We sell a small colour-tracking camera board, and teachers and hobby robot builders keep asking how to make it follow a ball. I'd like a pan/tilt servo mount kit for it: the buyer supplies the camera, builds the kit at a desk with a screwdriver and side cutters, and uses it indoors. Plan on 3,000 kits a year. Parts should cost us no more than about $12 a kit, and I don't want a big tooling bill up front.

The camera is fixed: 38 x 42 mm, 10 g, with an 18 mm wide tab at the bottom. It has two 3.1 mm holes 9.6 mm apart, 3.2 mm above the lower edge, and a third 21 mm higher and 2.25 mm right of centre seen from behind. The lens sits 31 mm above the lower holes. Two three-pin servo outputs on the back pass on 5 V from its USB socket; assume a 2 A supply. The mount must stand on a table by itself or bolt to the Arduino Uno hole pattern with M2.5 screws: pairs 48.3 and 27.9 mm apart, 52.1 mm from each other on one side and 50.8 mm on the other.

It should pan at least 70° each way and tilt through 75° in all, split about evenly around level. To keep up with a rolling ball it needs 300°/s in pan and 120°/s in tilt. The user's cables will drag on the camera, so allow 0.01 N m for that in tilt. People will also grab the camera while it's moving, and that mustn't break anything. Keep it under 85 mm tall at any tilt, with a foot inside 65 x 65 mm and no more than 70 g including the camera, so it can ride on small robots.

## Design

**1. What the drives must do**

The tilting group is the 10 g camera plus about 6 g of brackets, screws and plugs. If all 16 g sat 30 mm from the hinge, its weight would ask 0.0047 N m. Cable drag brings that to 0.015 N m.

In pan, the whole head is about 47 g. Taken at 25 mm radius and brought to 7 rad/s (400°/s) in 0.05 s, it needs about 0.004 N m.

A 9 g class micro servo stalls at 0.12 N m, and I count on 0.04 N m continuously. One type serves both axes. Two standard servos of about 40 g each would break the 70 g limit by themselves. The harder load is a hand holding the camera, so the rod, the pan horn's screws and the tilt servo's ties are checked at stall.

**2. Pan: hang the servo upside down**

A servo standing on the base puts its horn 31 mm above the plate. With a 14.2 mm high base, a 3 mm carrier, a hinge 7 mm up and 40 mm of camera above it, the mount reaches 95 mm. With the servo sunk through the base on longer stand-offs, the mount would still take 31 + 3 + 7 + 40 = 81 mm, before any clearance under the servo.

So the pan servo hangs in the carrier with its output down, fixed to the base. Its case turns with the head. The highest point is then 73.5 mm at any tilt, and neither servo lead flexes in pan.

A separate turntable bearing would spare the servo shaft, but it costs money and height. For now the servo's own plastic bearing carries the head.

**3. Tilt: a linkage, not a servo on the hinge**

A servo on the hinge line beside the 18 mm tab would reach 9 + 31 = 40 mm from the pan axis, and the camera would hang on one plastic shaft. Instead:

- The tilt servo stands 13.5 mm behind the pan axis, where it offsets part of the camera's weight.
- A 14.5 mm horn arm drives a rod to a bracket at the camera's third hole, 21 mm above the hinge.
- The camera turns at 0.69 of the horn's rate when level and 0.39 at the lower limit. That gives 278 to 155°/s from a 400°/s servo.
- Servo travel of ±62° gives 37.7° up and 37.5° down.
- Weight and drag ask at most 0.015 x 0.69 = 0.010 N m of the servo.

The hinge is two 4-40 screws, threaded through brackets on the carrier and running in nylon bushings in the camera's brackets. There is 0.2 mm of end play on each side. Catalogue angle brackets 6.35 mm wide do this without tooling.

**4. The rod when somebody holds the camera**

At the lower tilt limit the rod's line passes 6.55 mm from the servo axis, so a stalled servo pushes 0.12 / 0.00655 = 18 N. The Z-bend sets the shank 2 mm off the middle of the arm. In 0.9 mm wire that gives 18.3 x 2 / 0.0716 = 511 MPa in bending plus 29 MPa direct, 540 MPa in all. Spring-hard 301 stainless yields at about 1,000 MPa or more and takes that, even with a quarter more inside the bend; soft wire would bend. The rod buckles at about 63 N.

**5. Two flat plates**

At 3,000 a year, moulds costing a few thousand dollars would add a dollar or more to each first-year kit. The price aim therefore settles on flat plates, laser-cut from acetal. Acrylic cuts well too, but it is brittle for thread-forming screws, a press fit and webs under 1 mm.

- **Base, 53.3 x 57.6 x 1.5 mm.** Seven edge holes serve both the stand-offs and the Uno pattern, with one hole shared. The round pan horn lies flat on top, its hub piloted in a 7.3 mm hole. Two screws 15 mm apart carry stall at 0.12 / 0.015 = 8 N each, or 8 / (2.2 x 1.5) = 2.4 MPa on the plate, where acetal yields at about 60. A second horn seat lies 8 mm further back. Two slots at the left edge, on the side of the camera's USB socket, take ties round the user's cables. The head passes 7.5 mm above the plate there, which clears a 4 mm cable and its 1 mm tie, but not the tie's 3.6 mm head as well; the heads go below the plate.
- **Carrier, 46 x 49 x 3 mm.** The thickness gives the pan servo's tapping screws 3 mm of thread. The tilt servo's lower flange presses into a 1.45 mm slot, 0.05 mm tight, and two cable ties strap the case down. At the tilt limits a stalled servo pulls the rod up to 25 mm above the plate, so the ties share 18.3 x 25 / 12 = 38 N; a single 2.5 mm tie is rated at about 80 N.

**6. Leads and supply**

Both 165 mm leads are tied to the carrier, pass close to the hinge and loop into the camera's header. About 150 mm is used, and the rest widens the loop. The camera draws 0.14 A and each stalled servo 0.7 A, so the worst case is 1.54 A.

**Making**

- Base plate: laser-cut acetal, with fume extraction.
- Carrier plate: the same, with the kerf tried on each batch for the flange slot. Its two pilot holes are drilled in a jig located in the window.
- Pushrod: spring wire, bent and tumbled.
- Bought: two servos with horns, five brackets, two bushings, four nylon stand-offs, screws and eight cable ties, two of them for the user's cables.

**Assembly by the buyer**

1. Press the tilt servo into its slot and strap it with two ties.
2. Lower the pan servo into the window from above, because its lead hood will not pass from below. Drive its two screws.
3. Screw two brackets to the carrier. Fit the other three and the bushings to the camera.
4. Set the camera between the brackets and fit the hinge screws. Fold it down, square the brackets and tighten.
5. Plug in and tie the leads, leaving slack for tilt.
6. Set the camera's travel limits for the tilt servo to 62° each way. Centre both servos under power. Hook the rod into the tilt horn, then fit the horn upright with the camera level.
7. Fit the horn screw and the eye's screw, and back the latter off a third of a turn so that the eye can turn. Then shift both tilt limits alike, by 8.6° at most, until the camera tilts as far up as down.
8. Screw the pan horn and stand-offs to the base, push it onto the pan output and fit the centre screw from below.
9. Tie the USB and data cables side by side to the left edge of the base, with the ties' heads below the plate, leaving a slack loop up to the camera.

For service, the centre screw frees the base, and a servo comes out once the rod is off, its lead is free and its screws or ties are removed.

**Check against the brief**

- Pan 70° each way: met, 80°, or 71° on the worse side if the horn's spline sits half a tooth (8.6°) out.
- Tilt 75°, evenly split: 75.2° by geometry. To be tested, since the play in the joints is larger than that margin; if it falls short, both limits must open past 62°.
- Speed: 400°/s pan and about 155°/s tilt at the slowest, from the servo's rating. To be tested with the head and the pan bearing fitted.
- Cable drag of 0.01 N m: met, 0.010 N m at the servo including weight, against 0.04.
- Camera grabbed while driving: missed by estimate, and to be tested. Held at the lens at the lower tilt limit, a stalled servo pushes 0.12 / (0.39 x 0.031) = 9.9 N, more than the pan servo's shaft should take. A turntable bearing between base and carrier must carry that load; its size, friction and cost have to be worked out. The rod holds a stalled servo by calculation; the servo gears, the motor's heating in a long stall and the pan servo's shaft under a sideways pull are unproven. Gears and motor need a stall test before release, and the servo supply a resettable fuse if the motor overheats.
- 5 V, 2 A: met on ratings, 1.54 A. The camera's header at that current is to be tested.
- Height under 85 mm: 73.5 mm at worst, without the pan bearing, rubber feet or a plug in the camera's data port. The 11.5 mm left has to be checked against all three.
- Foot inside 65 x 65 mm: met, 53.3 x 57.6 mm.
- Mass up to 70 g: about 60 g estimated without the pan bearing, which leaves 10 g for it, the rubber feet and the bracket stops. To be weighed with the bearing in.
- Camera holes and Uno pattern: met, with 2.84 mm screws in the camera's 3.1 mm holes and 2.7 mm holes on the Uno's centres. The stand-offs come off first. The M2.5 screws and spacers for the Uno are the builder's.
- Standing free: met at rest, missed under the full cable drag. Tilted down, the 16 g tilting group is some 36 mm from the pan axis and shifts the mount's weight 16 x 36 / 60 = 10 mm, inside the feet's 21 mm. Loose cables pulling level at the lens would tip it, worst with the head turned sideways. That is 0.01 / 0.031 = 0.32 N, 65 mm up, or 21 N mm, against 0.59 N x 21 mm = 12 N mm from the mount's weight, taken on the pan axis. Tied to the slots in the base plate, they pull 16 mm up and ask only 0.32 x 16 = 5.1 N mm, against 0.59 x (21 - 10) = 6.5 N mm with the camera tilted down on that side. It can still slide, since 0.32 / 0.59 = 0.54 is more friction than nylon stand-offs can count on. With stiff cables it must be bolted down until rubber feet, not yet in the model, are added and shown to grip. The slack loop from the slots to the camera has to be tried over the full pan and tilt.
- Desk assembly with a screwdriver and cutters: met. One pan servo screw sits under the lead hood and needs a slim driver.
- Indoor use: met, without seals.
- $12 and low tooling: not costed; quotes for 3,000 kits have to settle the price. Tooling is low, a drilling jig and wire-bending tools without moulds. Flat plates, catalogue brackets and one servo type serve it; the pan bearing adds to it.

**Trade-offs I accept, but for the first and last**

- The pan servo's plastic shaft is the weakest place. I estimate it takes about 8 N sideways at the lens, still to be tested. That is too little for a grabbed camera, so I don't accept it without the pan bearing.
- Clearances in the horn hole, eye and bushings add up to 0.22 mm, or 0.6° of tilt play at the 21 mm lever.
- The horn's 21-tooth spline can leave it 8.6° out. At full servo stroke it could then pass the point where horn and rod line up, 82° from centre. The camera's travel limits are therefore set before the horn goes on: 62 + 8.6 = 71° stays short of that point. Left there, the rod's line would pass only 3.9 mm from the servo axis: the camera would tilt at 0.25 x 400 = 100°/s, too slow, and a stalled servo would push 0.12 / 0.0039 = 31 N. So both limits are shifted once the horn is on, which brings it back to 62° each way from upright.
- Each bracket is held by one screw and squared by hand, so a knock can turn it. On a camera that people grab, this stays open: each bracket needs a stop against turning.

The model that follows still lacks the pan bearing, the rubber feet and the bracket stops. Please don't release the kit until they are in, and both they and the tied cables have been tried.

design.py (build123d, millimetres) builds the pieces and their assembly, and ends with product, the parts list, where each made piece names the folder of its shop programs. Its other words: bodies: what moves as one, the first standing still; joins: how the copies of a body hold; joints: a tree, each at 0 in the pose drawn; loops: pins that close a linkage; couples: gears, screws, belts and cables; cables: drawn only; order: each copy with the way it comes from, and how far; show: about six seconds of the product at work; in_place: wound, tied or threaded where it sits; yearly: how many are made in a year; spec: the ratings, loads, sizes and flows of such a product; drives: what moves each axis; tools: tool points with their payload. Part 1 of 2:

FILE: design.py
"""Pan/tilt kit for a colour-tracking camera board, assembled, with the camera upright and looking ahead."""

from math import acos, atan2, cos, degrees, hypot, pi, radians, sin, tan

from build123d import *


# Base plate
BASE_W, BASE_L, BASE_T = 53.3, 57.6, 1.5
BASE_HOLE = 2.7
FEET_X, FEET_Y = 38.1, 52.1
UNO_WIDE, UNO_NARROW, UNO_SHORT = 48.3, 27.9, 50.8  # Arduino Uno mounting holes
HUB_HOLE, HUB_PITCH = 7.3, 8
CABLE_SLOTS = [(-22, y) for y in (-8, 8)]  # ties through these and round the left edge hold the user's cables
STANDOFF_D, STANDOFF_L = 4.8, 12.7

# Carrier plate, about the pan axis
CARRIER_W, CARRIER_T = 46, 3
CARRIER_FRONT, CARRIER_BACK = 21, 28
NOTCH_W, NOTCH_DEPTH = 23, 7
EAR_HOLE, EAR_PITCH, HINGE_Y = 3.3, 34, 18
WINDOW_L, WINDOW_W, PILOT_HOLE = 23.7, 12.8, 1.8
SLOT_X, SLOT_Y, SLOT_W, SLOT_L = -0.75, -13.5, 1.45, 12.5  # grips a flange of the tilt servo by 0.05; the kerf is tried on each batch
SLOT_RELIEF = 2.2  # the beam pierces here, and the flange's rim stays off the thin web at the window
TIE_SLOT_L, TIE_NOTCH = 3.6, 1.3
TIE_SLOT_W = 2.2  # wide enough for the laser in this sheet
SERVO_TIES_X = (-12.3, -4.7)
LEADS_X, LEAD_SLOT_PITCH, LEAD_TIES_Y = 15.8, 6, (4.8, -9.3)

# Bought angle brackets; legs and holes count from the outside of the bend
BRACKET_W, BRACKET_T, BRACKET_BEND, BRACKET_CORNER = 6.35, 1.4, 0.7, 1
PIVOT_LEG, PIVOT_HOLE, BUSH_SEAT = 8.7, 5.4, 3.7  # a pivot bracket's upright
SHORT_LEG, SHORT_HOLE = 9.5, 7  # a threaded bracket's upright
FOOT, FOOT_HOLE = 10, 5.7  # the longer leg of both
BUSH_D, BUSH_BORE, BUSH_L, BUSH_FLANGE_D, BUSH_FLANGE_T = 3.8, 2.9, 1.6, 5.5, 0.6  # the bore as pressed in
LEAD_IN = 0.3  # chamfer on bushings, stand-offs, hubs and the tilt horn's holes
HINGE_PLAY = 0.2  # end play on each side

# Pushrod
ROD_D, ROD_SHANK, ROD_TAIL, ROD_STEP, ROD_BEND = 0.9, 31, 4.7, 4, 1.8
EYE_R, EYE_SWEEP, EYE_END, EYE_PLAY = 1.9, 260, 1.4, 0.1

# Screws: threads as diameter and pitch, pan heads as diameter and height, then lengths
UNC_4_40, UNC_2_56, M2, M1 = (2.84, 0.635), (2.18, 0.454), (2, 0.4), (1, 0.25)
TAPPING_D, TAPPING_HEAD = 2.2, (4.2, 1.83)  # thread-forming
HEAD_4_40, HEAD_2_56, HEAD_M2, HEAD_M1 = (5.4, 2), (4.2, 1.6), (4, 1.6), (1.8, 0.7)
LONG_SCREW, SHORT_SCREW, STANDOFF_SCREW = 6.35, 4.76, 6.35
SERVO_SCREW, BASE_SCREW, HORN_SCREW, CASE_SCREW = 6.5, 5, 5, 18

# Micro servo, outside: the output is the z axis, the bottom lies at z = 0
SERVO_L, SERVO_W, SERVO_OFFSET, SERVO_CORNER = 23.4, 12, 6, 0.5
LOWER_SEAM, UPPER_SEAM, SEAM_BEVEL = 5.5, 16.2, 0.12
FLANGE_Z, FLANGE_T, FLANGE_SPAN, FLANGE_PITCH, FLANGE_HOLE = 17, 1.5, 32.6, 28.4, 2.3
FLANGE_RIM, FLANGE_RECESS, FLANGE_BEVEL = 0.6, 0.4, 0.2
SHOULDER_Z, CROWN_Z = 21, 22.3
HOUSING_D, HOUSING_Z, LOBE_D, LOBE_Z = 11.3, 26, 6.6, 25.9
CASE_SCREW_INSET, CASE_NOTCH, CASE_NOTCH_DEPTH = 1.3, 2.6, 1.2
LEAD_Z, LEAD_SLOT = 3, (4, 1.4)
HOOD_W, HOOD_H, HOOD_WALL, HOOD_Z = 5, 0.9, 0.4, (2.2, 4.8)  # turns the lead toward the bottom
SPLINE_D, SPLINE_ROOT, SPLINE_TEETH, SPLINE_Z, SPLINE_L, SPLINE_THREAD = 4.8, 4.3, 21, 29.4, 3.2, 5

# Micro servo, inside
WALL, ROOM_L, ROOM_W, POST_D, RUN = 0.8, 22, 10.3, 2.3, 0.05
DECK_Z, ROOF_Z, ROOF_D, LOBE_ROOM = 15.2, 25.1, 10, 4.3
PIN_X, PIN_D, PIN_Z = -6, 1, (13, 25.2)
MOTOR_X, MOTOR_D, MOTOR_FLATS, MOTOR_L, MOTOR_BOSS, MOTOR_SHAFT = -11.6, 10, 8, 10, 4, 1
ROTOR_D, ROTOR_L, ROTOR_SLOT, AIR_GAP = 6.4, 6, 0.8, 0.2
POT_D, POT_H, POT_BUSH, POT_JOURNAL, POT_SHAFT, POT_FLAT, POT_KEY = 9.2, 4, 4, 2, 1.3, 0.4, 2.5
BOARD_L, BOARD_W, BOARD_T, BOARD_Z = 18, 9.6, 0.8, 1.6
CONTROL_CHIP, BRIDGE_CHIP, CAPACITOR = (4, 5, 1.4), (1.6, 3, 1), (1.6, 0.8, 0.7)
CONTROL_X, BRIDGE_X, CAPACITOR_GRID = -6.6, -13.8, (2.6, 7.4, 3, 2)
MOTOR_TAGS = [(MOTOR_X, y) for y in (-2.6, 2.6)]
POT_TAGS = [(-2.6, y) for y in (-2.4, 0, 2.4)]
TAG_L, TAG_W, TAG_T = 1.2, 1, 0.3
CASE_THREAD, THRUST_D, WIPER_D = 3.6, 5.8, 7
STAGES = [(0.2, 9, 47), (0.25, 10, 38), (0.3, 9, 31), (0.4, 7, 23)]  # module, pinion, wheel: 225 to 1
WHEEL_Z = [(16.4, 17.4), (17.6, 18.8), (19.1, 20.5), (21, 24.2)]  # lower and upper face of each wheel
PINION_TOP = [17.7, 19, 20.9, 24.5]
SHIFT, ADDENDUM, DEDENDUM, BACKLASH, PRESSURE_ANGLE = 0.4, 0.85, 1.1, 0.02, 20
STOP_R, STOP_NUB, STOP_SWING = (3.2, 4.2), 24, 90

# Servo horns: a round one for pan, a clipped cross for tilt
DISC_D, DISC_HOLES_R, DISC_HOLE, DISC_HOLES = 19, 7.5, 1.5, 6
ARM_HOLE, ARM_HOLE_PITCH, HORN_END, HORN_TIP_W = 1, 2.5, 2.3, 4.2
CRANK = 14.5  # the radius of the arm's middle hole
DISC_T, DISC_PILOT, HORN_ARM_T, HORN_ROOT_W, HORN_STUB, HORN_STUB_W = 2, 1, 1.4, 6, 4, 5
HORN_HUB, HORN_H, HORN_SOCKET, HORN_WEB, HORN_RECESS, HORN_BORE = 7, 4.5, 2.9, 0.8, 4.6, 2.2

# Camera board, sold separately; heights count from its hinge holes
CAMERA_W, CAMERA_H, CAMERA_T, CAMERA_HOLE, CAMERA_CORNER = 38, 42, 1.6, 3.1, 2
TAB_W, TAB_BELOW, TAB_ABOVE = 18, 3.2, 8
LEVER = 21  # the rod's eye above the hinge
LENS_UP, LENS_L, LENS_HOLDER, LENS_BARREL, LENS_RING, LENS_PUPIL = 31, 9, (11, 11, 3), 8, (9, 2.5), 3
HEADER_X, HEADER_UP, HEADER_H = 16, 28, 2.5
PIN_PITCH, PIN_SQUARE, PIN_L = 2.54, 0.64, 6  # 0.1 in pin header
PORT_X, PORT, PORT_MOUTH = -7, (20, 8.6, 8.6), (17.8, 6.1, 6.4)  # right-angle 2 x 5 box header (IEC 60603-13), open at the top edge
PROCESSOR_AT, PROCESSOR = (-6.5, 21), (9, 9, 1.2)
BUTTON_X, BUTTON, BUTTON_CAP = 9, (6, 3.4, 3.4), (3, 1.6, 1.4)
LAMP_PITCH, LAMP_UP, LAMP = 28, 35, (3, 3, 1.4)
SOCKET_UP, SOCKET, SOCKET_MOUTH = 21, (7.5, 5, 2.5), (6.9, 7, 1.85)  # micro-USB B, open at the left edge

# Leads, plugs and cable ties
WIRE_D, WIRE_PITCH, LEAD_L = 1.2, 1.25, 165
LEAD_BEND, LEAD_DIP, LEAD_TURN_Y, LEAD_REAR_Y, LEAD_PAD_X, INNER_WIRE_D = 5, 4, -14, -24, 2, 0.5
PLUG_L, PLUG_W, PLUG_T, PLUG_CRIMP = 14, 7.8, 2.5, 3
PLUG_KEY, PLUG_KEY_L, CRIMP_SQUARE, LATCH_WINDOW = 0.8, 9, 1.7, (0.8, 1.5, 3)
CONTACT_GAP = 0.58  # the sockets' springs close on the pins
TIE_W, TIE_T, TIE_HEAD, TIE_HEAD_H = 2.5, 1, 4.6, 3.6
TIE_CORNER, TIE_HEAD_CORNER, PAWL_WINDOW, TIE_STUB = 1.3, 0.7, (2.6, 2, 2.9), 1.2
TIE_TOOTH, TIE_TOOTH_PITCH, TIE_RACK_W = 0.2, 0.8, 1.8
BUNDLE = (3.8, 2.5)  # a tie drawn snug round both leads

# Ranges in degrees, and the servo's ratings at 4.8 V
SWING = 80  # a servo's stroke each way
TILT_SWING, TILT_TRAVEL = 62, 75  # the camera's limit on the tilt servo each way, and the whole tilt that the linkage makes of it
RATED, STALL, SPEED = 0.04, 0.12, 400  # N m and degrees a second

# Places that follow from the sizes
HORN_Z = SPLINE_Z - HORN_SOCKET
BASE_TOP = STANDOFF_L + BASE_T
PAN_SERVO_Z = BASE_TOP + HORN_Z + HORN_H  # the round horn lies on the base, which bears the head directly
CARRIER_TOP = PAN_SERVO_Z - FLANGE_Z - FLANGE_T  # the pan servo drops in from above, so its lead stays out of the window
CARRIER_Z = CARRIER_TOP - CARRIER_T
HINGE_Z = CARRIER_TOP + SHORT_HOLE
UPRIGHT_X = EAR_PITCH / 2 - FOOT_HOLE
PIVOT_X = UPRIGHT_X - HINGE_PLAY - BUSH_FLANGE_T
CAMERA_Y, CAMERA_TOP = HINGE_Y + PIVOT_HOLE, CAMERA_H - TAB_BELOW
SERVO_END = SERVO_L / 2 - SERVO_OFFSET
TILT_SERVO_X = SLOT_X - FLANGE_T / 2 - FLANGE_Z
TILT_SERVO_Z = CARRIER_TOP + SERVO_L / 2 + SERVO_OFFSET
ARM_X = TILT_SERVO_X + HORN_Z + HORN_H - HORN_ARM_T / 2
EYE_X, EYE_Y, EYE_Z = ARM_X - ROD_STEP / 2, CAMERA_Y - FOOT_HOLE, HINGE_Z + LEVER
LEVER_X = EYE_X - ROD_D / 2 - EYE_PLAY
ROD_SPAN = hypot(ROD_SHANK, EYE_R)
FEET = [(x * FEET_X / 2, y * FEET_Y / 2) for x in (-1, 1) for y in (-1, 1)]
UNO_HOLES = [(-UNO_WIDE / 2, FEET_Y / 2), (UNO_WIDE / 2, UNO_SHORT - FEET_Y / 2), (UNO_NARROW - FEET_X / 2, -FEET_Y / 2)]
SERVO_TIE_SLOTS = [(x, SLOT_Y - (SERVO_W + TIE_SLOT_W) / 2) for x in SERVO_TIES_X]
LEAD_TIE_SLOTS = [(LEADS_X + side * LEAD_SLOT_PITCH / 2, y) for y in LEAD_TIES_Y for side in (-1, 1)]
HORN_SCREWS_X = [side * DISC_HOLES_R for side in (-1, 1)]
FLANGE_HOLES = [(side * FLANGE_PITCH / 2 - SERVO_OFFSET, 0) for side in (-1, 1)]
CASE_SCREWS = [(x * (SERVO_L / 2 - CASE_SCREW_INSET) - SERVO_OFFSET, y * (SERVO_W / 2 - CASE_SCREW_INSET)) for x in (-1, 1) for y in (-1, 1)]
CAMERA_HOLES = [(FOOT_HOLE - PIVOT_X, 0), (PIVOT_X - FOOT_HOLE, 0), (LEVER_X - SHORT_HOLE, LEVER)]
PLUGS_X = [HEADER_X + side * PIN_PITCH / 2 for side in (-1, 1)]
ON_FLOOR = (Align.CENTER, Align.CENTER, Align.MIN)
UP, DOWN, LEFT, RIGHT, FRONT, BACK = (0, 0, 1), (0, 0, -1), (-1, 0, 0), (1, 0, 0), (0, 1, 0), (0, -1, 0)

# The four-bar; angles count back from upright. The horn goes on with the servo centred and the camera level.
TO_EYE = Vector(EYE_Y - SLOT_Y, EYE_Z - TILT_SERVO_Z)
LEAN = degrees(atan2(TO_EYE.Y, TO_EYE.X) + acos((CRANK**2 + TO_EYE.length**2 - ROD_SPAN**2) / (2 * CRANK * TO_EYE.length))) - 90
CRANK_Y, CRANK_Z = SLOT_Y - CRANK * sin(radians(LEAN)), TILT_SERVO_Z + CRANK * cos(radians(LEAN))
ROD_SLOPE = degrees(atan2(EYE_Z - CRANK_Z, EYE_Y - CRANK_Y) + atan2(EYE_R, ROD_SHANK))


def level(z):
    return Plane.XY.offset(z)


# The made pieces


def make_base_plate():
    with BuildPart() as plate:
        with BuildSketch():
            Rectangle(BASE_W, BASE_L)
            with Locations(*CABLE_SLOTS):
                Rectangle(TIE_SLOT_W, TIE_SLOT_L, mode=Mode.SUBTRACT)
        extrude(amount=BASE_T)
        with Locations(*FEET, *UNO_HOLES):
            Hole(BASE_HOLE / 2)
        with Locations((0, 0), (0, -HUB_PITCH)):  # two seats for the pan horn
            Hole(HUB_HOLE / 2)
            with Locations(*[(x, 0) for x in HORN_SCREWS_X]):
                Hole(BASE_HOLE / 2)
    return plate.part


def make_carrier_plate():
    radius = CARRIER_W / 2
    with BuildPart() as plate:
        with BuildSketch():
            with Locations((0, radius - CARRIER_BACK)):
                Circle(radius)
                Rectangle(CARRIER_W, CARRIER_FRONT + CARRIER_BACK - radius, align=(Align.CENTER, Align.MIN))
            with Locations((0, CARRIER_FRONT)):  # the camera's tab swings into this notch
                Rectangle(NOTCH_W, NOTCH_DEPTH, align=(Align.CENTER, Align.MAX), mode=Mode.SUBTRACT)
        extrude(amount=CARRIER_T)
        with BuildSketch():
            with Locations((-SERVO_OFFSET, 0)):
                Rectangle(WINDOW_L, WINDOW_W)
            with Locations(*[(x, -WINDOW_W / 2) for x in SERVO_TIES_X]):
                Rectangle(TIE_SLOT_L, 2 * TIE_NOTCH)
            with Locations((SLOT_X, SLOT_Y - SLOT_RELIEF / 4)):
                Rectangle(SLOT_W, SLOT_L - SLOT_RELIEF / 2)
            with Locations((SLOT_X, SLOT_Y + (SLOT_L - SLOT_RELIEF) / 2)):
                Circle(SLOT_RELIEF / 2)
            with Locations(*SERVO_TIE_SLOTS):
                Rectangle(TIE_SLOT_L, TIE_SLOT_W)
            with Locations(*LEAD_TIE_SLOTS):
                Rectangle(TIE_SLOT_W, TIE_SLOT_L)
        extrude(amount=CARRIER_T, mode=Mode.SUBTRACT)
        with Locations((0, HINGE_Y)), GridLocations(EAR_PITCH, 0, 2, 1):
            Hole(EAR_HOLE / 2)
        with Locations(*FLANGE_HOLES):
            Hole(PILOT_HOLE / 2)
    return plate.part


def make_pushrod():
    """The Z-bend's pin is the z axis; the shank runs along x to the eye."""
    half = ROD_STEP / 2
    with BuildPart() as rod:
        with BuildLine() as path:
            FilletPolyline((-ROD_TAIL, 0, half), (0, 0, half), (0, 0, -half), (ROD_SHANK, 0, -half), radius=ROD_BEND)
            centre = Vector(ROD_SHANK, -EYE_R, -half)
            eye = ThreePointArc(*[centre + Vector(0, EYE_R).rotate(Axis.Z, -EYE_SWEEP * part) for part in (0, 0.5, 1)])
            Line(eye @ 1, eye @ 1 + (eye % 1) * EYE_END)
        with BuildSketch(Plane((-ROD_TAIL, 0, half), z_dir=(1, 0, 0))):
            Circle(ROD_D / 2)
        sweep(path=path.wire())
    return rod.part


# The bought micro servo; all its parts are drawn in the servo's own coordinates, the turning ones about their axes


def case_outline():
    with BuildSketch() as outline:
        with Locations((-SERVO_OFFSET, 0)):
            RectangleRounded(SERVO_L, SERVO_W, SERVO_CORNER)
    return outline.sketch


def case_room():
    """The room inside the case, less the four screw posts."""
    with BuildSketch() as room:
        with Locations((-SERVO_OFFSET, 0)):
            Rectangle(ROOM_L, ROOM_W)
        with Locations(*CASE_SCREWS):
            Circle(POST_D / 2, mode=Mode.SUBTRACT)
    return room.sketch


def arch(inset):
    """The side view of the top case under its arched shoulder."""
    left, right = -SERVO_OFFSET - SERVO_L / 2, SERVO_END
    with BuildSketch(Plane.XZ) as side:
        with BuildLine():
            crown = ThreePointArc((left, SHOULDER_Z - inset), (-SERVO_OFFSET, CROWN_Z - inset), (right, SHOULDER_Z - inset))
            Polyline(crown @ 1, (right, UPPER_SEAM), (left, UPPER_SEAM), crown @ 0)
        make_face()
    return side.sketch


def sector(radii, angle, toward):
    with BuildSketch() as ring:
        with BuildLine():
            arcs = [CenterArc((0, 0), r, toward - angle / 2, angle) for r in radii]
            for end in (0, 1):
                Line(arcs[0] @ end, arcs[1] @ end)
        make_face()
    return ring.sketch


def toothed(stage, wheel):
    """The involute outline of a stage's pinion or wheel, with a tooth on the x axis."""
    module, teeth, shift = STAGES[stage][0], STAGES[stage][2 if wheel else 1], -SHIFT if wheel else SHIFT
    pitch, pressure = module * teeth / 2, radians(PRESSURE_ANGLE)
    base, tip, root = pitch * cos(pressure), pitch + module * (shift + ADDENDUM), pitch + module * (shift - DEDENDUM)
    start = max(base, root)

    def flank(r, side):
        roll = acos(min(base / r, 1))
        half = (pi / 2 + 2 * shift * tan(pressure) - BACKLASH / module) / teeth + tan(pressure) - pressure - tan(roll) + roll
        return Vector(r, 0).rotate(Axis.Z, side * degrees(half))

    with BuildSketch() as tooth:
        with BuildLine():
            right, left = [ThreePointArc(*[flank(r, side) for r in (start, (start + tip) / 2, tip)]) for side in (-1, 1)]
            Line(right @ 1, left @ 1)
            Polyline(left @ 0, flank(root - module, 1), flank(root - module, -1), right @ 0)
        make_face()
    with BuildSketch() as outline:
        Circle(root)
        with PolarLocations(0, teeth):
            add(tooth.sketch)
    return outline.sketch


def serration():
    """The output spline of a micro servo."""
    with BuildSketch() as spline:
        Polygon(*[Vector((SPLINE_ROOT if k % 2 else SPLINE_D) / 2, 0).rotate(Axis.Z, 180 * k / SPLINE_TEETH) for k in range(2 * SPLINE_TEETH)], align=None)
    return spline.sketch


def flatted_shaft():
    with BuildSketch() as section:
        Circle(POT_SHAFT / 2)
        split(bisect_by=Plane.YZ.offset(POT_FLAT), keep=Keep.BOTTOM)
    return section.sketch


def make_servo_top_case():
    with BuildPart() as room:
        extrude(level(UPPER_SEAM) * case_room(), CROWN_Z)
        extrude(arch(WALL), SERVO_W, both=True, mode=Mode.INTERSECT)
        with Locations((0, 0, UPPER_SEAM)):
            Cylinder(ROOF_D / 2, ROOF_Z - UPPER_SEAM, align=ON_FLOOR)
        with Locations((PIN_X, 0, UPPER_SEAM)):
            Cylinder(LOBE_ROOM / 2, PINION_TOP[3] + 2 * RUN - UPPER_SEAM, align=ON_FLOOR)
            Cylinder(PIN_D / 2, PIN_Z[1] - UPPER_SEAM, align=ON_FLOOR)
    with BuildPart() as flanges:
        with BuildSketch(level(FLANGE_Z)):
            with Locations((-SERVO_OFFSET, 0)):
                RectangleRounded(FLANGE_SPAN, SERVO_W, WALL)
        extrude(amount=FLANGE_T)
        chamfer(flanges.edges().filter_by(Plane.XY), FLANGE_BEVEL)
    with BuildPart() as case:
        extrude(level(UPPER_SEAM) * case_outline(), CROWN_Z)
        extrude(arch(0), SERVO_W, both=True, mode=Mode.INTERSECT)
        chamfer(case.edges().group_by(Axis.Z)[0], SEAM_BEVEL)
        with Locations((PIN_X, 0, FLANGE_Z)):
            Cylinder(LOBE_D / 2, LOBE_Z - FLANGE_Z, align=ON_FLOOR)
        fillet(case.edges().group_by(Axis.Z)[-1], SERVO_CORNER)
        with Locations((0, 0, FLANGE_Z)):
            Cylinder(HOUSING_D / 2, HOUSING_Z - FLANGE_Z, align=ON_FLOOR)
        fillet(case.edges().group_by(Axis.Z)[-1], SERVO_CORNER)
        add(flanges.part)
        with BuildSketch(level(FLANGE_Z)):  # the flanges are cored out round their holes
            with Locations((-SERVO_OFFSET, 0)):
                Rectangle(FLANGE_SPAN - 2 * FLANGE_RIM, SERVO_W - 2 * FLANGE_RIM)
                Rectangle(SERVO_L + 2 * FLANGE_RIM, SERVO_W, mode=Mode.SUBTRACT)
            with Locations(*FLANGE_HOLES):
                Circle(FLANGE_HOLE / 2 + FLANGE_RIM, mode=Mode.SUBTRACT)
        extrude(amount=FLANGE_RECESS, mode=Mode.SUBTRACT)
        add(room.part, mode=Mode.SUBTRACT)
        extrude(level(ROOF_Z) * sector((STOP_R[0], ROOF_D / 2), 360 - 2 * STOP_SWING - STOP_NUB, 180), PINION_TOP[3] + 2 * RUN - ROOF_Z)  # travel stop
        with Locations((0, 0, UPPER_SEAM)):
            Hole(SPLINE_D / 2 + RUN)  # plain bearing of the output
            with Locations(*FLANGE_HOLES):
                Hole(FLANGE_HOLE / 2)
            with Locations(*CASE_SCREWS):
                Hole(M1[0] / 2, CASE_THREAD)
    return case.part


def make_servo_middle_case():
    with BuildPart() as case:
        extrude(level(LOWER_SEAM) * case_outline(), UPPER_SEAM - LOWER_SEAM)
        chamfer(case.edges().group_by(Axis.Z)[0] + case.edges().group_by(Axis.Z)[-1], SEAM_BEVEL)
        extrude(level(LOWER_SEAM) * case_room(), DECK_Z - LOWER_SEAM, mode=Mode.SUBTRACT)
        with Locations((MOTOR_X + MOTOR_FLATS / 2, 0, DECK_Z)):  # the web between motor and potentiometer
            Box(-POT_D / 2 - MOTOR_X - MOTOR_FLATS / 2, ROOM_W, POT_H, align=(Align.MIN, Align.CENTER, Align.MAX))
        with Locations((SERVO_END, 0, LEAD_Z + LEAD_SLOT[1] / 2)):  # this tongue closes the lead's slot
            Box((SERVO_L - ROOM_L) / 2, LEAD_SLOT[0], LOWER_SEAM + SEAM_BEVEL - LEAD_Z - LEAD_SLOT[1] / 2, align=(Align.MAX, Align.CENTER, Align.MIN))
        with Locations((SERVO_END, 0, HOOD_Z[0])):  # the lead's hood, open toward the bottom
            Box(HOOD_H, HOOD_W, HOOD_Z[1] - HOOD_Z[0], align=(Align.MIN, Align.CENTER, Align.MIN))
            chamfer(case.faces().sort_by(Axis.X)[-1].edges(), SEAM_BEVEL)
            Box(HOOD_H - HOOD_WALL, LEAD_SLOT[0], LEAD_Z + LEAD_SLOT[1] / 2 - HOOD_Z[0], align=(Align.MIN, Align.CENTER, Align.MIN), mode=Mode.SUBTRACT)
        Hole(POT_BUSH / 2)
        with Locations((MOTOR_X, 0)):
            Hole(MOTOR_BOSS / 2)
        with Locations((PIN_X, 0, UPPER_SEAM)):
            Hole(PIN_D / 2, UPPER_SEAM - PIN_Z[0])
        with Locations(*CASE_SCREWS):
            Hole(M1[0] / 2 + RUN)
    return case.part


def make_servo_bottom_cover():
    with BuildPart() as cover:
        extrude(case_outline(), LOWER_SEAM)
        chamfer(cover.edges().group_by(Axis.Z)[-1], SEAM_BEVEL)
        fillet(cover.edges().group_by(Axis.Z)[0], SERVO_CORNER / 2)
        extrude(level(BOARD_Z) * case_room(), LOWER_SEAM, mode=Mode.SUBTRACT)
        with Locations((-SERVO_OFFSET, 0, WALL)):  # the board rests on the ledge round this well
            Box(BOARD_L - WALL, BOARD_W - 2 * WALL, BOARD_Z, align=ON_FLOOR, mode=Mode.SUBTRACT)
        with BuildSketch():
            with Locations((-SERVO_OFFSET, 0)), GridLocations(SERVO_L, SERVO_W, 2, 2):
                RectangleRounded(2 * CASE_NOTCH, 2 * CASE_NOTCH, CASE_SCREW_INSET)
        extrude(amount=CASE_NOTCH_DEPTH, mode=Mode.SUBTRACT)
        with Locations((SERVO_END, 0, WALL / 2)):  # the lead's slot
            Box(2 * LEAD_SLOT[1], LEAD_SLOT[0], LOWER_SEAM, align=ON_FLOOR, mode=Mode.SUBTRACT)
        with Locations((-SERVO_OFFSET, 0)):  # gate dimple
            Hole(WALL, WALL / 4)
        with Locations(*CASE_SCREWS):
            Hole(M1[0] / 2 + RUN)
    return cover.part


def make_servo_motor():
    # Can, magnets and brush cap
    bottom = DECK_Z - MOTOR_L
    with BuildPart() as motor:
        with BuildSketch(level(bottom)):
            with Locations((MOTOR_X, 0)):
                Circle(MOTOR_D / 2)
                Rectangle(MOTOR_FLATS, MOTOR_D, mode=Mode.INTERSECT)
        extrude(amount=MOTOR_L)
        with Locations((MOTOR_X, 0, DECK_Z)):
            Cylinder(MOTOR_BOSS / 2, UPPER_SEAM - DECK_Z, align=ON_FLOOR)
        with Locations(*[(x, y, bottom - TAG_L) for x, y in MOTOR_TAGS]):
            Box(TAG_W, TAG_T, TAG_L, align=ON_FLOOR)
        with Locations((MOTOR_X, 0, bottom + MOTOR_L / 2)):
            Cylinder(ROTOR_D / 2 + AIR_GAP, ROTOR_L + 4 * RUN, mode=Mode.SUBTRACT)
        with Locations((MOTOR_X, 0, DECK_Z)):
            Hole(MOTOR_SHAFT / 2 + RUN / 2)
    return motor.part


def make_servo_rotor():
    # Three-pole armature on its shaft
    bottom = DECK_Z - MOTOR_L
    with BuildPart() as rotor:
        with BuildSketch(level(bottom + MOTOR_L / 2)):
            Circle(ROTOR_D / 2)
            with PolarLocations(ROTOR_D / 2, 3):
                SlotOverall(ROTOR_D / 2, ROTOR_SLOT, mode=Mode.SUBTRACT)
        extrude(amount=ROTOR_L / 2, both=True)
        with Locations((0, 0, bottom)):
            Cylinder(MOTOR_SHAFT / 2, PINION_TOP[0] - bottom, align=ON_FLOOR)
    return rotor.part


def make_servo_pinion():
    with BuildPart() as pinion:
        extrude(level(WHEEL_Z[0][0]) * toothed(0, False), PINION_TOP[0] - WHEEL_Z[0][0], dir=(0, 0, 1))
        with Locations((0, 0, PINION_TOP[0])):
            Hole(MOTOR_SHAFT / 2)
    return pinion.part


def compound_gear(stage, shaft, foot):
    """The wheel of one stage under the pinion of the next; its hub stands on foot."""
    low, high = WHEEL_Z[stage]
    with BuildPart() as gear:
        extrude(level(low) * toothed(stage, True), high - low, dir=(0, 0, 1))
        extrude(level(high) * toothed(stage + 1, False), PINION_TOP[stage + 1] - high, dir=(0, 0, 1))
        with Locations((0, 0, foot)):
            Cylinder(POT_JOURNAL / 2, high - foot, align=ON_FLOOR)
            Hole(shaft / 2 + RUN / 2)
    return gear.part


def make_servo_first_gear():
    return compound_gear(0, PIN_D, UPPER_SEAM + RUN)


def make_servo_second_gear():
    return compound_gear(1, POT_SHAFT, WHEEL_Z[1][0] - RUN)


def make_servo_third_gear():
    return compound_gear(2, PIN_D, PINION_TOP[1] + RUN)


def make_servo_output():
    low, high = WHEEL_Z[3]
    with BuildPart() as output:
        extrude(level(low) * toothed(3, True), high - low, dir=(0, 0, 1))
        with Locations((0, 0, high)):
            Cylinder(THRUST_D / 2, ROOF_Z - RUN - high, align=ON_FLOOR)
            Cylinder(SPLINE_D / 2, SPLINE_Z - SPLINE_L - high, align=ON_FLOOR)
        extrude(level(high) * sector(STOP_R, STOP_NUB, 0), ROOF_Z - 2 * RUN - high, dir=(0, 0, 1))
        extrude(level(SPLINE_Z - SPLINE_L) * serration(), SPLINE_L, dir=(0, 0, 1))
        extrude(level(low) * flatted_shaft(), POT_KEY, dir=(0, 0, 1), mode=Mode.SUBTRACT)
        with Locations((0, 0, SPLINE_Z)):
            Hole(M2[0] / 2, SPLINE_THREAD)
    return output.part


def make_servo_gear_pin():
    with BuildPart() as pin:
        with Locations((PIN_X, 0, PIN_Z[0])):
            Cylinder(PIN_D / 2, PIN_Z[1] - PIN_Z[0], align=ON_FLOOR)
    return pin.part


def make_servo_potentiometer():
    # 5 kilohm carbon track
    bottom = DECK_Z - POT_H
    with BuildPart() as pot:
        with Locations((0, 0, bottom)):
            Cylinder(POT_D / 2, POT_H, align=ON_FLOOR)
            Cylinder(POT_BUSH / 2, UPPER_SEAM - bottom, align=ON_FLOOR)
        with Locations(*[(x, y, bottom - TAG_L) for x, y in POT_TAGS]):
            Box(TAG_T, TAG_W, TAG_L, align=ON_FLOOR)
        with Locations((0, 0, bottom + POT_H / 2)):
            Cylinder(POT_D / 2 - WALL, WALL + 2 * RUN, mode=Mode.SUBTRACT)
            Hole(POT_JOURNAL / 2 + RUN / 2)
    return pot.part


def make_servo_wiper():
    # The potentiometer's wiper disc and shaft; the second gear runs on it
    bottom = DECK_Z - POT_H
    with BuildPart() as wiper:
        with Locations((0, 0, bottom)):
            Cylinder(POT_JOURNAL / 2, WHEEL_Z[1][0] - 2 * RUN - bottom, align=ON_FLOOR)
            Cylinder(POT_SHAFT / 2, WHEEL_Z[3][0] - bottom, align=ON_FLOOR)
        with Locations((0, 0, bottom + POT_H / 2)):
            Cylinder(WIPER_D / 2, WALL)
        extrude(level(WHEEL_Z[3][0]) * flatted_shaft(), POT_KEY, dir=(0, 0, 1))
    return wiper.part


def make_servo_board():
    # Control chip, H-bridge and capacitors
    with BuildPart() as board:
        with BuildSketch(level(BOARD_Z)):
            with Locations((-SERVO_OFFSET, 0)):
                RectangleRounded(BOARD_L, BOARD_W, 1)
        extrude(amount=BOARD_T)
        with Locations((0, 0, BOARD_Z + BOARD_T)):
            with Locations((CONTROL_X, 0)):
                Box(*CONTROL_CHIP, align=ON_FLOOR)
                with GridLocations(*CAPACITOR_GRID):
                    Box(*CAPACITOR, align=ON_FLOOR)
            with Locations((BRIDGE_X, 0)):
                Box(*BRIDGE_CHIP, align=ON_FLOOR)
    return board.part


def horn_hub(height):
    """The spline's socket opens at z = 0, and the centre screw's recess at the top."""
    with BuildPart() as hub:
        Cylinder(HORN_HUB / 2, height, align=ON_FLOOR)
        chamfer(hub.edges().group_by(Axis.Z)[0], LEAD_IN)
        extrude(serration(), HORN_SOCKET, dir=(0, 0, 1), mode=Mode.SUBTRACT)
        with Locations((0, 0, height)):
            CounterBoreHole(HORN_BORE / 2, HORN_RECESS / 2, height - HORN_SOCKET - HORN_WEB)
    return hub.part


def make_pan_horn():
    """The hub runs on past the disc, and pilots in the base."""
    with BuildPart() as horn:
        add(horn_hub(HORN_H + DISC_PILOT))
        chamfer(horn.edges().group_by(Axis.Z)[-1], LEAD_IN)
        with BuildSketch(level(HORN_H - DISC_T)):
            Circle(DISC_D / 2)
            Circle(HORN_HUB / 2, mode=Mode.SUBTRACT)
        extrude(amount=DISC_T)
        with PolarLocations(DISC_HOLES_R, DISC_HOLES):
            Hole(DISC_HOLE / 2)
    return horn.part


def make_tilt_horn():
    """One arm along x, and the stubs of three that are clipped."""
    tip = CRANK + ARM_HOLE_PITCH + HORN_END - HORN_TIP_W / 2
    with BuildPart() as horn:
        add(horn_hub(HORN_H))
        with BuildSketch(level(HORN_H - HORN_ARM_T)):
            Polygon((0, -HORN_ROOT_W / 2), (tip, -HORN_TIP_W / 2), (tip, HORN_TIP_W / 2), (0, HORN_ROOT_W / 2), align=None)
            with Locations((tip, 0)):
                Circle(HORN_TIP_W / 2)
            with PolarLocations(0, 4):
                Rectangle(HORN_STUB, HORN_STUB_W, align=(Align.MIN, Align.CENTER))
            Circle(HORN_HUB / 2 - WALL, mode=Mode.SUBTRACT)
        extrude(amount=HORN_ARM_T)
        with Locations((CRANK, 0)), GridLocations(ARM_HOLE_PITCH, 0, 3, 1):
            Hole(ARM_HOLE / 2)
        chamfer(horn.edges().filter_by(GeomType.CIRCLE).filter_by(lambda edge: edge.radius < ARM_HOLE), LEAD_IN)  # the rod's bends pass these mouths
    return horn.part


def make_servo_plug():
    """Three sockets at 2.54 mm, open at z = 0; the wires leave at the top."""
    with BuildPart() as plug:
        Box(PLUG_T, PLUG_W, PLUG_L, align=ON_FLOOR)
        with BuildSketch():  # bevels key the plug
            with Locations((PLUG_T / 2, 0)), GridLocations(0, PLUG_W, 1, 2):
                Rectangle(PLUG_KEY, PLUG_KEY, rotation=45)
        extrude(amount=PLUG_KEY_L, mode=Mode.SUBTRACT)
        with GridLocations(0, PIN_PITCH, 1, 3):
            Box(CONTACT_GAP, CONTACT_GAP, PIN_L + 1, align=ON_FLOOR, mode=Mode.SUBTRACT)
            with Locations((0, 0, PLUG_L - PLUG_CRIMP)):
                Box(CRIMP_SQUARE, CRIMP_SQUARE, PLUG_CRIMP, align=ON_FLOOR, mode=Mode.SUBTRACT)
            with Locations((-PLUG_T / 2, 0, PIN_L)):  # the contacts' latch windows
                Box(*LATCH_WINDOW, mode=Mode.SUBTRACT)
    return plug.part


# Standard parts


def pan_head_screw(d, head, length, pointed=False):
    """Cross-recessed; a thread-forming screw has a point."""
    head_d, head_h = head
    lead, tip = (0.8 * d, 0.1 * d) if pointed else (0.12 * d, 0.38 * d)
    with BuildPart() as screw:
        with BuildSketch(Plane.XZ):
            with BuildLine():
                Polyline((0.3 * head_d, head_h), (0, head_h), (0, -length), (tip, -length), (d / 2, lead - length), (d / 2, 0), (head_d / 2, 0), (head_d / 2, 0.45 * head_h))
                TangentArc((head_d / 2, 0.45 * head_h), (0.3 * head_d, head_h), tangent=(0, 1))
            make_face()
        revolve(axis=Axis.Z)
        for plane in (Plane.XZ, Plane.YZ):
            with BuildSketch(plane):
                with Locations((0, head_h)):
                    Trapezoid(0.54 * head_d, 0.75 * head_h, 60, rotation=180, align=(Align.CENTER, Align.MIN))
            extrude(amount=0.06 * head_d, both=True, mode=Mode.SUBTRACT)
    return screw.part


def make_long_screw():
    return pan_head_screw(UNC_4_40[0], HEAD_4_40, LONG_SCREW)


def make_short_screw():
    return pan_head_screw(UNC_4_40[0], HEAD_4_40, SHORT_SCREW)


def make_standoff_screw():
    return pan_head_screw(UNC_2_56[0], HEAD_2_56, STANDOFF_SCREW)


def make_horn_screw():
    return pan_head_screw(M2[0], HEAD_M2, HORN_SCREW)


def make_servo_screw():
    return pan_head_screw(TAPPING_D, TAPPING_HEAD, SERVO_SCREW, pointed=True)


def make_base_screw():
    return pan_head_screw(TAPPING_D, TAPPING_HEAD, BASE_SCREW, pointed=True)


def make_servo_case_screw():
    return pan_head_screw(M1[0], HEAD_M1, CASE_SCREW)


def make_standoff():
    with BuildPart() as standoff:
        Cylinder(STANDOFF_D / 2, STANDOFF_L, align=ON_FLOOR)
        chamfer(standoff.edges().filter_by(GeomType.CIRCLE), LEAD_IN)
        Hole(UNC_2_56[0] / 2)
    return standoff.part


def angle_bracket(upright, upright_hole, bore):
    """The foot runs along x and is tapped 4-40 UNC; the upright runs along z."""
    with BuildPart() as bracket:
        with BuildSketch(Plane.XZ) as profile:
            Rectangle(FOOT, BRACKET_T, align=Align.MIN)
            Rectangle(BRACKET_T, upright, align=Align.MIN)
            fillet(profile.vertices().sort_by_distance((BRACKET_T, BRACKET_T))[0], BRACKET_BEND)
            fillet(profile.vertices().sort_by_distance((0, 0))[0], BRACKET_BEND + BRACKET_T)
        extrude(amount=BRACKET_W / 2, both=True)
        ends = bracket.edges().filter_by(Axis.Z).group_by(Axis.X)[-1] + bracket.edges().filter_by(Axis.X).group_by(Axis.Z)[-1]
        fillet(ends, BRACKET_CORNER)
        with Locations((FOOT_HOLE, 0)):
            Hole(UNC_4_40[0] / 2)
        with Locations(Plane.YZ * Pos(0, upright_hole)):
            Hole(bore / 2)
    return bracket.part


def make_threaded_bracket():
    return angle_bracket(SHORT_LEG, SHORT_HOLE, UNC_4_40[0])


def make_pivot_bracket():
    return angle_bracket(PIVOT_LEG, PIVOT_HOLE, BUSH_SEAT)


def make_bushing():
    with BuildPart() as bushing:
        Cylinder(BUSH_D / 2, BUSH_L, align=(Align.CENTER, Align.CENTER, Align.MAX))
        chamfer(bushing.edges().group_by(Axis.Z)[0], LEAD_IN)
        Cylinder(BUSH_FLANGE_D / 2, BUSH_FLANGE_T, align=ON_FLOOR)
        Hole(BUSH_BORE / 2)
        chamfer(bushing.edges().group_by(Axis.Z)[-1], LEAD_IN)  # leads the flange into the fork, and the axle into the bore
    return bushing.part


def cable_tie(width, height):
    """Closed round width x height and trimmed; the head sits on the corner at +x, +y."""
    with BuildPart() as tie:
        with Locations((width / 2 + TIE_T / 2, height / 2 + TIE_HEAD_H / 2)):
            Box(TIE_HEAD, TIE_HEAD_H, TIE_HEAD)
            fillet(tie.edges().filter_by(Axis.Y), TIE_HEAD_CORNER)
            with Locations((0, TIE_HEAD_H / 2)):  # the pawl's window, and the strap's cut end
                Box(*PAWL_WINDOW, mode=Mode.SUBTRACT)
                Box(TIE_T, 2 * TIE_STUB, TIE_W)
        with BuildSketch():
            RectangleRounded(width + 2 * TIE_T, height + 2 * TIE_T, TIE_CORNER)
            Rectangle(width, height, mode=Mode.SUBTRACT)
        extrude(amount=TIE_W / 2, both=True)
        across, along = [int(side / TIE_TOOTH_PITCH) - 1 for side in (width, height)]
        with BuildSketch():  # the ratchet's teeth, between two rails on the inside
            with Locations(*GridLocations(TIE_TOOTH_PITCH, height, across, 2), *GridLocations(width, TIE_TOOTH_PITCH, 2, along)):
                RegularPolygon(TIE_TOOTH, 4)
        extrude(amount=TIE_RACK_W / 2, both=True, mode=Mode.SUBTRACT)
    return tie.part


def make_servo_tie():
    return cable_tie(SERVO_W, SERVO_L + CARRIER_T)


def make_lead_tie():
    return cable_tie(LEAD_SLOT_PITCH - TIE_SLOT_W, CARRIER_T + 2 * WIRE_PITCH)


def make_bundle_tie():
    return cable_tie(*BUNDLE)


# The camera; its back lies at z = 0, with the origin between the hinge holes


def make_camera_board():
    with BuildPart() as camera:
        with BuildSketch() as outline:
            with Locations((0, CAMERA_TOP)):
                Rectangle(CAMERA_W, CAMERA_TOP - TAB_ABOVE, align=(Align.CENTER, Align.MAX))
                Rectangle(TAB_W, CAMERA_H, align=(Align.CENTER, Align.MAX))
            fillet(outline.vertices(), CAMERA_CORNER)
        extrude(amount=-CAMERA_T)
        with Locations(*CAMERA_HOLES):
            Hole(CAMERA_HOLE / 2)
        with Locations((HEADER_X, HEADER_UP)):  # servo header
            Box(2 * PIN_PITCH, 3 * PIN_PITCH, HEADER_H, align=ON_FLOOR)
            with GridLocations(PIN_PITCH, PIN_PITCH, 2, 3):
                Box(PIN_SQUARE, PIN_SQUARE, HEADER_H + PIN_L, align=ON_FLOOR)
        with Locations((PORT_X, CAMERA_TOP, PORT[2] / 2)):  # data port; its plug stands above the board, clear of both servos
            Box(*PORT, align=(Align.CENTER, Align.MAX, Align.CENTER))
            Box(*PORT_MOUTH, align=(Align.CENTER, Align.MAX, Align.CENTER), mode=Mode.SUBTRACT)
        with BuildSketch(Plane.XZ.offset(PORT_MOUTH[1] - CAMERA_TOP)):
            with Locations((PORT_X, PORT[2] / 2)), GridLocations(PIN_PITCH, PIN_PITCH, 5, 2):
                Rectangle(PIN_SQUARE, PIN_SQUARE)
        extrude(amount=-PIN_L)
        with Locations(PROCESSOR_AT):
            Box(*PROCESSOR, align=ON_FLOOR)
        with Locations((BUTTON_X, CAMERA_TOP, BUTTON[2] / 2)):  # teach button
            Box(*BUTTON, align=(Align.CENTER, Align.MAX, Align.CENTER))
            Box(*BUTTON_CAP)
        with Locations((0, LAMP_UP, -CAMERA_T)), GridLocations(LAMP_PITCH, 0, 2, 1):
            Box(*LAMP)
    return camera.part


def make_camera_lens():
    ring_d, ring_l = LENS_RING
    with BuildPart() as lens:
        Box(*LENS_HOLDER, align=ON_FLOOR)
        fillet(lens.edges().filter_by(Axis.Z), CAMERA_CORNER / 2)
        Cylinder(LENS_BARREL / 2, LENS_L, align=ON_FLOOR)
        with Locations((0, 0, LENS_L - ring_l)):
            Cylinder(ring_d / 2, ring_l, align=ON_FLOOR)
        chamfer(lens.edges().group_by(Axis.Z)[-1], LEAD_IN)
        with Locations((0, 0, LENS_L)):
            CounterSinkHole(LENS_PUPIL / 2, LENS_BARREL / 2 - LEAD_IN, ring_l, counter_sink_angle=120)
    return lens.part


def make_camera_socket():
    """Open toward +y."""
    with BuildPart() as socket:
        Box(*SOCKET, align=(Align.CENTER, Align.MAX, Align.MIN))
        fillet(socket.edges().filter_by(Axis.Y).group_by(Axis.Z)[-1], 2 * LEAD_IN)
        with Locations((0, 0, SOCKET[2] / 2)):
            Box(*SOCKET_MOUTH, mode=Mode.SUBTRACT)
    return socket.part


# Where the units stand

PAN_SERVO = Location(Plane((0, 0, PAN_SERVO_Z), x_dir=(1, 0, 0), z_dir=(0, 0, -1)))
TILT_SERVO = Location(Plane((TILT_SERVO_X, SLOT_Y, TILT_SERVO_Z), x_dir=(0, 0, 1), z_dir=(1, 0, 0)))
SERVOS = [(PAN_SERVO, 0), (TILT_SERVO, LEAN)]  # each with its output's angle from centre
CAMERA = Location(Plane((0, CAMERA_Y, HINGE_Z), x_dir=(1, 0, 0), z_dir=(0, -1, 0)))
GEAR_X = [MOTOR_X, PIN_X, 0, PIN_X, 0]  # rotor, three compound gears, output
FLIP = Rot(180, 0, 0)


def gear_places(gear):
    """That gear's place in each servo, turned into mesh with the next."""
    places = []
    for servo, angle in SERVOS:
        for stage in range(3, gear - 1, -1):
            _, pinion, wheel = STAGES[stage]
            toward = 180 if GEAR_X[stage] < GEAR_X[stage + 1] else 0
            angle = toward + 180 + (180 - (angle - toward) * wheel) / pinion
        places.append(servo * Pos(GEAR_X[gear], 0) * Rot(Z=angle))
    return places


def facing(at, z_dir, x_dir=(0, 1, 0)):
    return Location(Plane(at, x_dir=x_dir, z_dir=z_dir))


def in_hood(servo):
    """A lead's first two stations: its pads on the servo's board, and the hood's mouth."""
    case = Plane(servo)
    return [
        ("carrier", case.from_local_coords((LEAD_PAD_X, 0, LEAD_Z)), case.x_dir, FRONT),
        ("carrier", case.from_local_coords((SERVO_END, 0, LEAD_Z / 2)), case.x_dir - case.z_dir, FRONT),
    ]


# Both leads run forward under the ties, pass the hinge close to its axis, and loop round into their plugs
# From case to plug each way is about 150 mm at any tilt; the rest of the lead widens the loop.
# A station on their way is a body, a point, a heading and the direction across the flat lead.
TIED_Z, PLUG_Z, PLUG_Y = CARRIER_TOP + WIRE_PITCH, HINGE_Z + HEADER_UP, CAMERA_Y - HEADER_H - PLUG_L
PAN_LEAD = [
    *in_hood(PAN_SERVO),
    ("carrier", (SERVO_END + LEAD_BEND + 1, 0, PAN_SERVO_Z - LEAD_DIP), DOWN, FRONT),  # it dips under the horn and the rod
    ("carrier", (LEADS_X + 2, -1, CARRIER_TOP + 8), (1, -0.3, -0.3), (0, 1, 0.6)),
    ("carrier", (LEADS_X + 10, LEAD_TURN_Y + 6, CARRIER_TOP + 6), (0.4, -1, -0.2), UP),
    ("carrier", (LEADS_X + 11, LEAD_TURN_Y - 3, CARRIER_TOP + 4), (-0.1, -1, -0.2), UP),
    ("carrier", (LEADS_X + LEAD_BEND, LEAD_REAR_Y + 1, CARRIER_TOP + 2.5), (-1, 0, -0.1), UP),
]
TILT_LEAD = [
    *in_hood(TILT_SERVO),
    ("carrier", (TILT_SERVO_X - LEAD_DIP - 1, SLOT_Y - 2, TILT_SERVO_Z + 3), (0, -0.6, -1), FRONT),  # down the case's bottom, and round its back
    ("carrier", (TILT_SERVO_X + 2, LEAD_REAR_Y + 1, TILT_SERVO_Z - 4), (1, -0.1, -0.5), DOWN),
    ("carrier", (LEADS_X - 9, LEAD_REAR_Y + 2, CARRIER_TOP + 3.5), (1, 0.2, -0.3), (0, 1, -1)),
]
LOOP_X, LOOP_Y = HEADER_X + 1.5, PLUG_Y - 7  # outboard of the horn and the rod's tail
HINGE_TIE = ("carrier", (CARRIER_W / 2 + 2, HINGE_Y - 5, HINGE_Z + 2), (0.6, 0.2, 1), (-0.5, 1, 0))
PLUG_TIE = ("camera", (LOOP_X, LOOP_Y, PLUG_Z), FRONT, UP)
BOTH_LEADS = [
    ("carrier", (LEADS_X, LEAD_TIES_Y[1] - 3, TIED_Z), FRONT, LEFT),
    ("carrier", (LEADS_X, LEAD_TIES_Y[0] + 1.5, TIED_Z), FRONT, LEFT),
    HINGE_TIE,
    ("camera", (LOOP_X + 2 * LEAD_BEND, LOOP_Y, PLUG_Z - 4), (0, -1, 0.6), UP),
    ("camera", (LOOP_X + LEAD_BEND, LOOP_Y - 1 - LEAD_BEND, PLUG_Z - 0.5), (-1, 0, 0.2), UP),
    PLUG_TIE,
]
INTO_PLUG = [("camera", (HEADER_X, y, PLUG_Z), FRONT, UP) for y in (PLUG_Y - 0.5, PLUG_Y + PLUG_CRIMP - 0.5)]


def lead_section(station):
    """The plane square to the leads at a station, with x across them."""
    _, at, heading, across = station
    along = Vector(heading).normalized()
    return Plane(at, x_dir=Vector(across) - along * along.dot(Vector(across)), z_dir=along)


def wire_way(stations, pitch, place, layer=0):
    """The points of one wire: place counts across the flat lead, layer through the two leads where they lie together."""
    return [[station[0], lead_section(station).from_local_coords((place * pitch, layer * pitch)), lead_section(station).z_dir] for station in stations]

if __name__ == "__main__":
    threaded_bracket, pivot_bracket, bushing = make_threaded_bracket(), make_pivot_bracket(), make_bushing()
    long_screw, short_screw, horn_screw = make_long_screw(), make_short_screw(), make_horn_screw()
    standoff, standoff_screw, base_screw, servo_screw = make_standoff(), make_standoff_screw(), make_base_screw(), make_servo_screw()
    top_case, middle_case, bottom_cover, case_screw = make_servo_top_case(), make_servo_middle_case(), make_servo_bottom_cover(), make_servo_case_screw()
    motor, rotor, pinion, gear_pin = make_servo_motor(), make_servo_rotor(), make_servo_pinion(), make_servo_gear_pin()
    first_gear, second_gear, third_gear, output = make_servo_first_gear(), make_servo_second_gear(), make_servo_third_gear(), make_servo_output()
    potentiometer, wiper, board, plug = make_servo_potentiometer(), make_servo_wiper(), make_servo_board(), make_servo_plug()
    servo_tie, lead_tie, bundle_tie = make_servo_tie(), make_lead_tie(), make_bundle_tie()
    cases, outputs, sides = (PAN_SERVO, TILT_SERVO), gear_places(4), (-1, 1)

    assembly = Compound(children=[
        Pos(0, 0, STANDOFF_L) * make_base_plate(),  # Base plate-1
        *[Pos(x, y) * standoff for x, y in FEET],  # Stand-off
        *[Pos(x, y, BASE_TOP) * standoff_screw for x, y in FEET],  # Stand-off screw
        outputs[0] * Pos(0, 0, HORN_Z) * make_pan_horn(),  # Pan horn-1
        *[Pos(x, 0, STANDOFF_L) * FLIP * base_screw for x in HORN_SCREWS_X],  # Base screw
        *[at * Pos(0, 0, SPLINE_Z + HORN_WEB) * horn_screw for at in outputs],  # Horn screw
        Pos(0, 0, CARRIER_Z) * make_carrier_plate(),  # Carrier plate-1
        *[PAN_SERVO * Pos(x, y, FLANGE_Z) * FLIP * servo_screw for x, y in FLANGE_HOLES],  # Servo screw
        *[at * top_case for at in cases],  # Servo top case
        *[at * middle_case for at in cases],  # Servo middle case
        *[at * bottom_cover for at in cases],  # Servo bottom cover
        *[at * Pos(x, y, CASE_NOTCH_DEPTH) * FLIP * case_screw for at in cases for x, y in CASE_SCREWS],  # Servo case screw
        *[at * motor for at in cases],  # Servo motor
        *[at * gear_pin for at in cases],  # Servo gear pin
        *[at * potentiometer for at in cases],  # Servo potentiometer
        *[at * board for at in cases],  # Servo board
        *[at * rotor for at in gear_places(0)],  # Servo rotor
        *[at * pinion for at in gear_places(0)],  # Servo pinion
        *[at * first_gear for at in gear_places(1)],  # Servo first gear
        *[at * second_gear for at in gear_places(2)],  # Servo second gear
        *[at * third_gear for at in gear_places(3)],  # Servo third gear
        *[at * output for at in outputs],  # Servo output
        *[at * wiper for at in outputs],  # Servo wiper
        TILT_SERVO * Rot(Z=LEAN) * Pos(0, 0, HORN_Z) * make_tilt_horn(),  # Tilt horn-1
        Pos(ARM_X, CRANK_Y, CRANK_Z) * Rot(X=ROD_SLOPE) * Location(Plane.YZ) * make_pushrod(),  # Pushrod-1
        *[facing((side * UPRIGHT_X, HINGE_Y, CARRIER_TOP), (0, 0, 1), (side, 0, 0)) * threaded_bracket for side in sides],  # Threaded bracket
        facing((LEVER_X, CAMERA_Y, EYE_Z), (-1, 0, 0), (0, -1, 0)) * threaded_bracket,  # Threaded bracket-3
        *[facing((side * PIVOT_X, CAMERA_Y, HINGE_Z), (0, -1, 0), (-side, 0, 0)) * pivot_bracket for side in sides],  # Pivot bracket
        *[facing((side * PIVOT_X, HINGE_Y, HINGE_Z), (side, 0, 0)) * bushing for side in sides],  # Bushing
        *[Pos(side * EAR_PITCH / 2, HINGE_Y, CARRIER_Z) * FLIP * long_screw for side in sides],  # Long screw
        *[facing((side * (UPRIGHT_X + BRACKET_T), HINGE_Y, HINGE_Z), (side, 0, 0)) * long_screw for side in sides],  # Long screw
        *[CAMERA * Pos(x, y, -CAMERA_T) * FLIP * short_screw for x, y in CAMERA_HOLES],  # Short screw
        facing((EYE_X + ROD_D / 2 + EYE_PLAY, EYE_Y, EYE_Z), (1, 0, 0)) * short_screw,  # Short screw-4
        CAMERA * make_camera_board(),  # Camera board-1
        CAMERA * Pos(0, LENS_UP, -CAMERA_T) * FLIP * make_camera_lens(),  # Camera lens-1
        CAMERA * Pos(-CAMERA_W / 2, SOCKET_UP) * Rot(Z=90) * make_camera_socket(),  # Camera socket-1
        *[CAMERA * Pos(x, HEADER_UP, HEADER_H) * plug for x in PLUGS_X],  # Servo plug
        *[facing((x, SLOT_Y, CARRIER_Z + (SERVO_L + CARRIER_T) / 2), (-1, 0, 0), (0, -1, 0)) * servo_tie for x in SERVO_TIES_X],  # Servo tie
        *[facing((LEADS_X, y, CARRIER_Z + CARRIER_T / 2 + WIRE_PITCH), (0, 1, 0), (1, 0, 0)) * lead_tie for y in LEAD_TIES_Y],  # Lead tie
        *[Location(lead_section(station)) * bundle_tie for station in (HINGE_TIE, PLUG_TIE)],  # Bundle tie
    ])


SERVO = f"micro servo, 9 g class, 4.8 to 6 V, 0.12 N m, with spur gearbox and {LEAD_L} mm lead"
CAMERA_UNIT = "colour-tracking camera board 38 x 42, 5 V 0.7 W, with lens, micro-USB socket and servo header (sold separately)"
SERVO_PARTS = {  # finish, material, grams
    "Servo top case": ("black plastic", "ABS", 1.3),
    "Servo middle case": ("black plastic", "ABS", 1.2),
    "Servo bottom cover": ("black plastic", "ABS", 0.7),
    "Servo case screw": ("zinc steel", "steel", 0.13),
    "Servo motor": ("steel", "steel", 2.8),
    "Servo gear pin": ("steel", "steel", 0.08),
    "Servo potentiometer": ("#2f6b45 plastic", "bakelite", 0.5),
    "Servo board": ("green plastic", "FR4", 0.5),
    "Servo rotor": ("copper", "steel", 1.2),
    "Servo pinion": ("brass", "brass", 0.02),
    "Servo first gear": ("white plastic", "acetal (POM)", 0.1),
    "Servo second gear": ("white plastic", "acetal (POM)", 0.12),
    "Servo third gear": ("white plastic", "acetal (POM)", 0.15),
    "Servo output": ("white plastic", "acetal (POM)", 0.35),
    "Servo wiper": ("brass", "brass", 0.4),
}


def thread(size, male, start, end):
    return {"male": male, "d": size[0], "pitch": size[1], "from": list(start), "to": list(end)}


def inch_screw(name, size, length):
    return {"bought": name, "finish": "zinc steel", "material": "steel", "threads": [thread(size, True, (0, 0, 0), (0, 0, -length))]}


def bought(name, finish, material, grams, **more):
    return {"bought": name, "finish": finish, "material": material, "grams": grams, **more}


def copies(name, *numbers):
    return [f"{name}-{n}" for n in numbers]


def servo_parts(n):
    return [f"{name}-{n}" for name in SERVO_PARTS if name != "Servo case screw"] + copies("Servo case screw", *range(4 * n - 3, 4 * n + 1))


foot_thread = thread(UNC_4_40, False, (FOOT_HOLE, 0, 0), (FOOT_HOLE, 0, BRACKET_T))
upright_thread = thread(UNC_4_40, False, (0, 0, SHORT_HOLE), (BRACKET_T, 0, SHORT_HOLE))
servo_pieces = {name: bought(SERVO, *values) for name, values in SERVO_PARTS.items()}
servo_pieces["Servo output"]["threads"] = [thread(M2, False, (0, 0, SPLINE_Z), (0, 0, SPLINE_Z - SPLINE_THREAD))]
servo_pieces["Servo case screw"]["threads"] = [thread(M1, True, (0, 0, 0), (0, 0, -CASE_SCREW))]
servo_pieces["Servo top case"]["threads"] = [thread(M1, False, (x, y, UPPER_SEAM), (x, y, UPPER_SEAM + CASE_THREAD)) for x, y in CASE_SCREWS]

# Each servo's gears turn on the carrier, and follow its output
TRAIN = [("rotor", ["Servo pinion", "Servo rotor"]), ("first gear", ["Servo first gear"]), ("second gear", ["Servo second gear"]), ("third gear", ["Servo third gear"])]
gear_bodies, gear_joints, gear_couples = {}, [], []
for n, (axis, drive, servo) in enumerate((("pan", "pan", PAN_SERVO), ("tilt", "tilt servo", TILT_SERVO)), 1):
    driver = f"Servo output-{n}"
    for stage in (3, 2, 1, 0):
        name, parts = f"{axis} {TRAIN[stage][0]}", [f"{part}-{n}" for part in TRAIN[stage][1]]
        gear_bodies[name] = parts
        gear_joints.append({"name": name, "type": "hinge", "on": "carrier", "moves": name, "at": (servo * Pos(GEAR_X[stage], 0, WHEEL_Z[stage][0])).position, "axis": Plane(servo).z_dir})
        gear_couples.append({"follows": name, "drive": drive, "ratio": -STAGES[stage][2] / STAGES[stage][1], "between": [parts[0], driver], "unit": True})
        drive, driver = name, parts[0]

FIXED_PARTS = [f"Servo {name}" for name in ("top case", "middle case", "bottom cover", "motor", "gear pin", "potentiometer", "board")]

leads = [
    {"d": WIRE_D, "finish": colour, "through": wire_way(own, WIRE_PITCH, place) + wire_way(BOTH_LEADS, WIRE_PITCH, place, layer) + wire_way(INTO_PLUG, PIN_PITCH, place, layer)}
    for own, layer in ((PAN_LEAD, -0.5), (TILT_LEAD, 0.5))
    for place, colour in ((-1, "#4a2f28 plastic"), (0, "#b5281e plastic"), (1, "#e8862a plastic"))
]
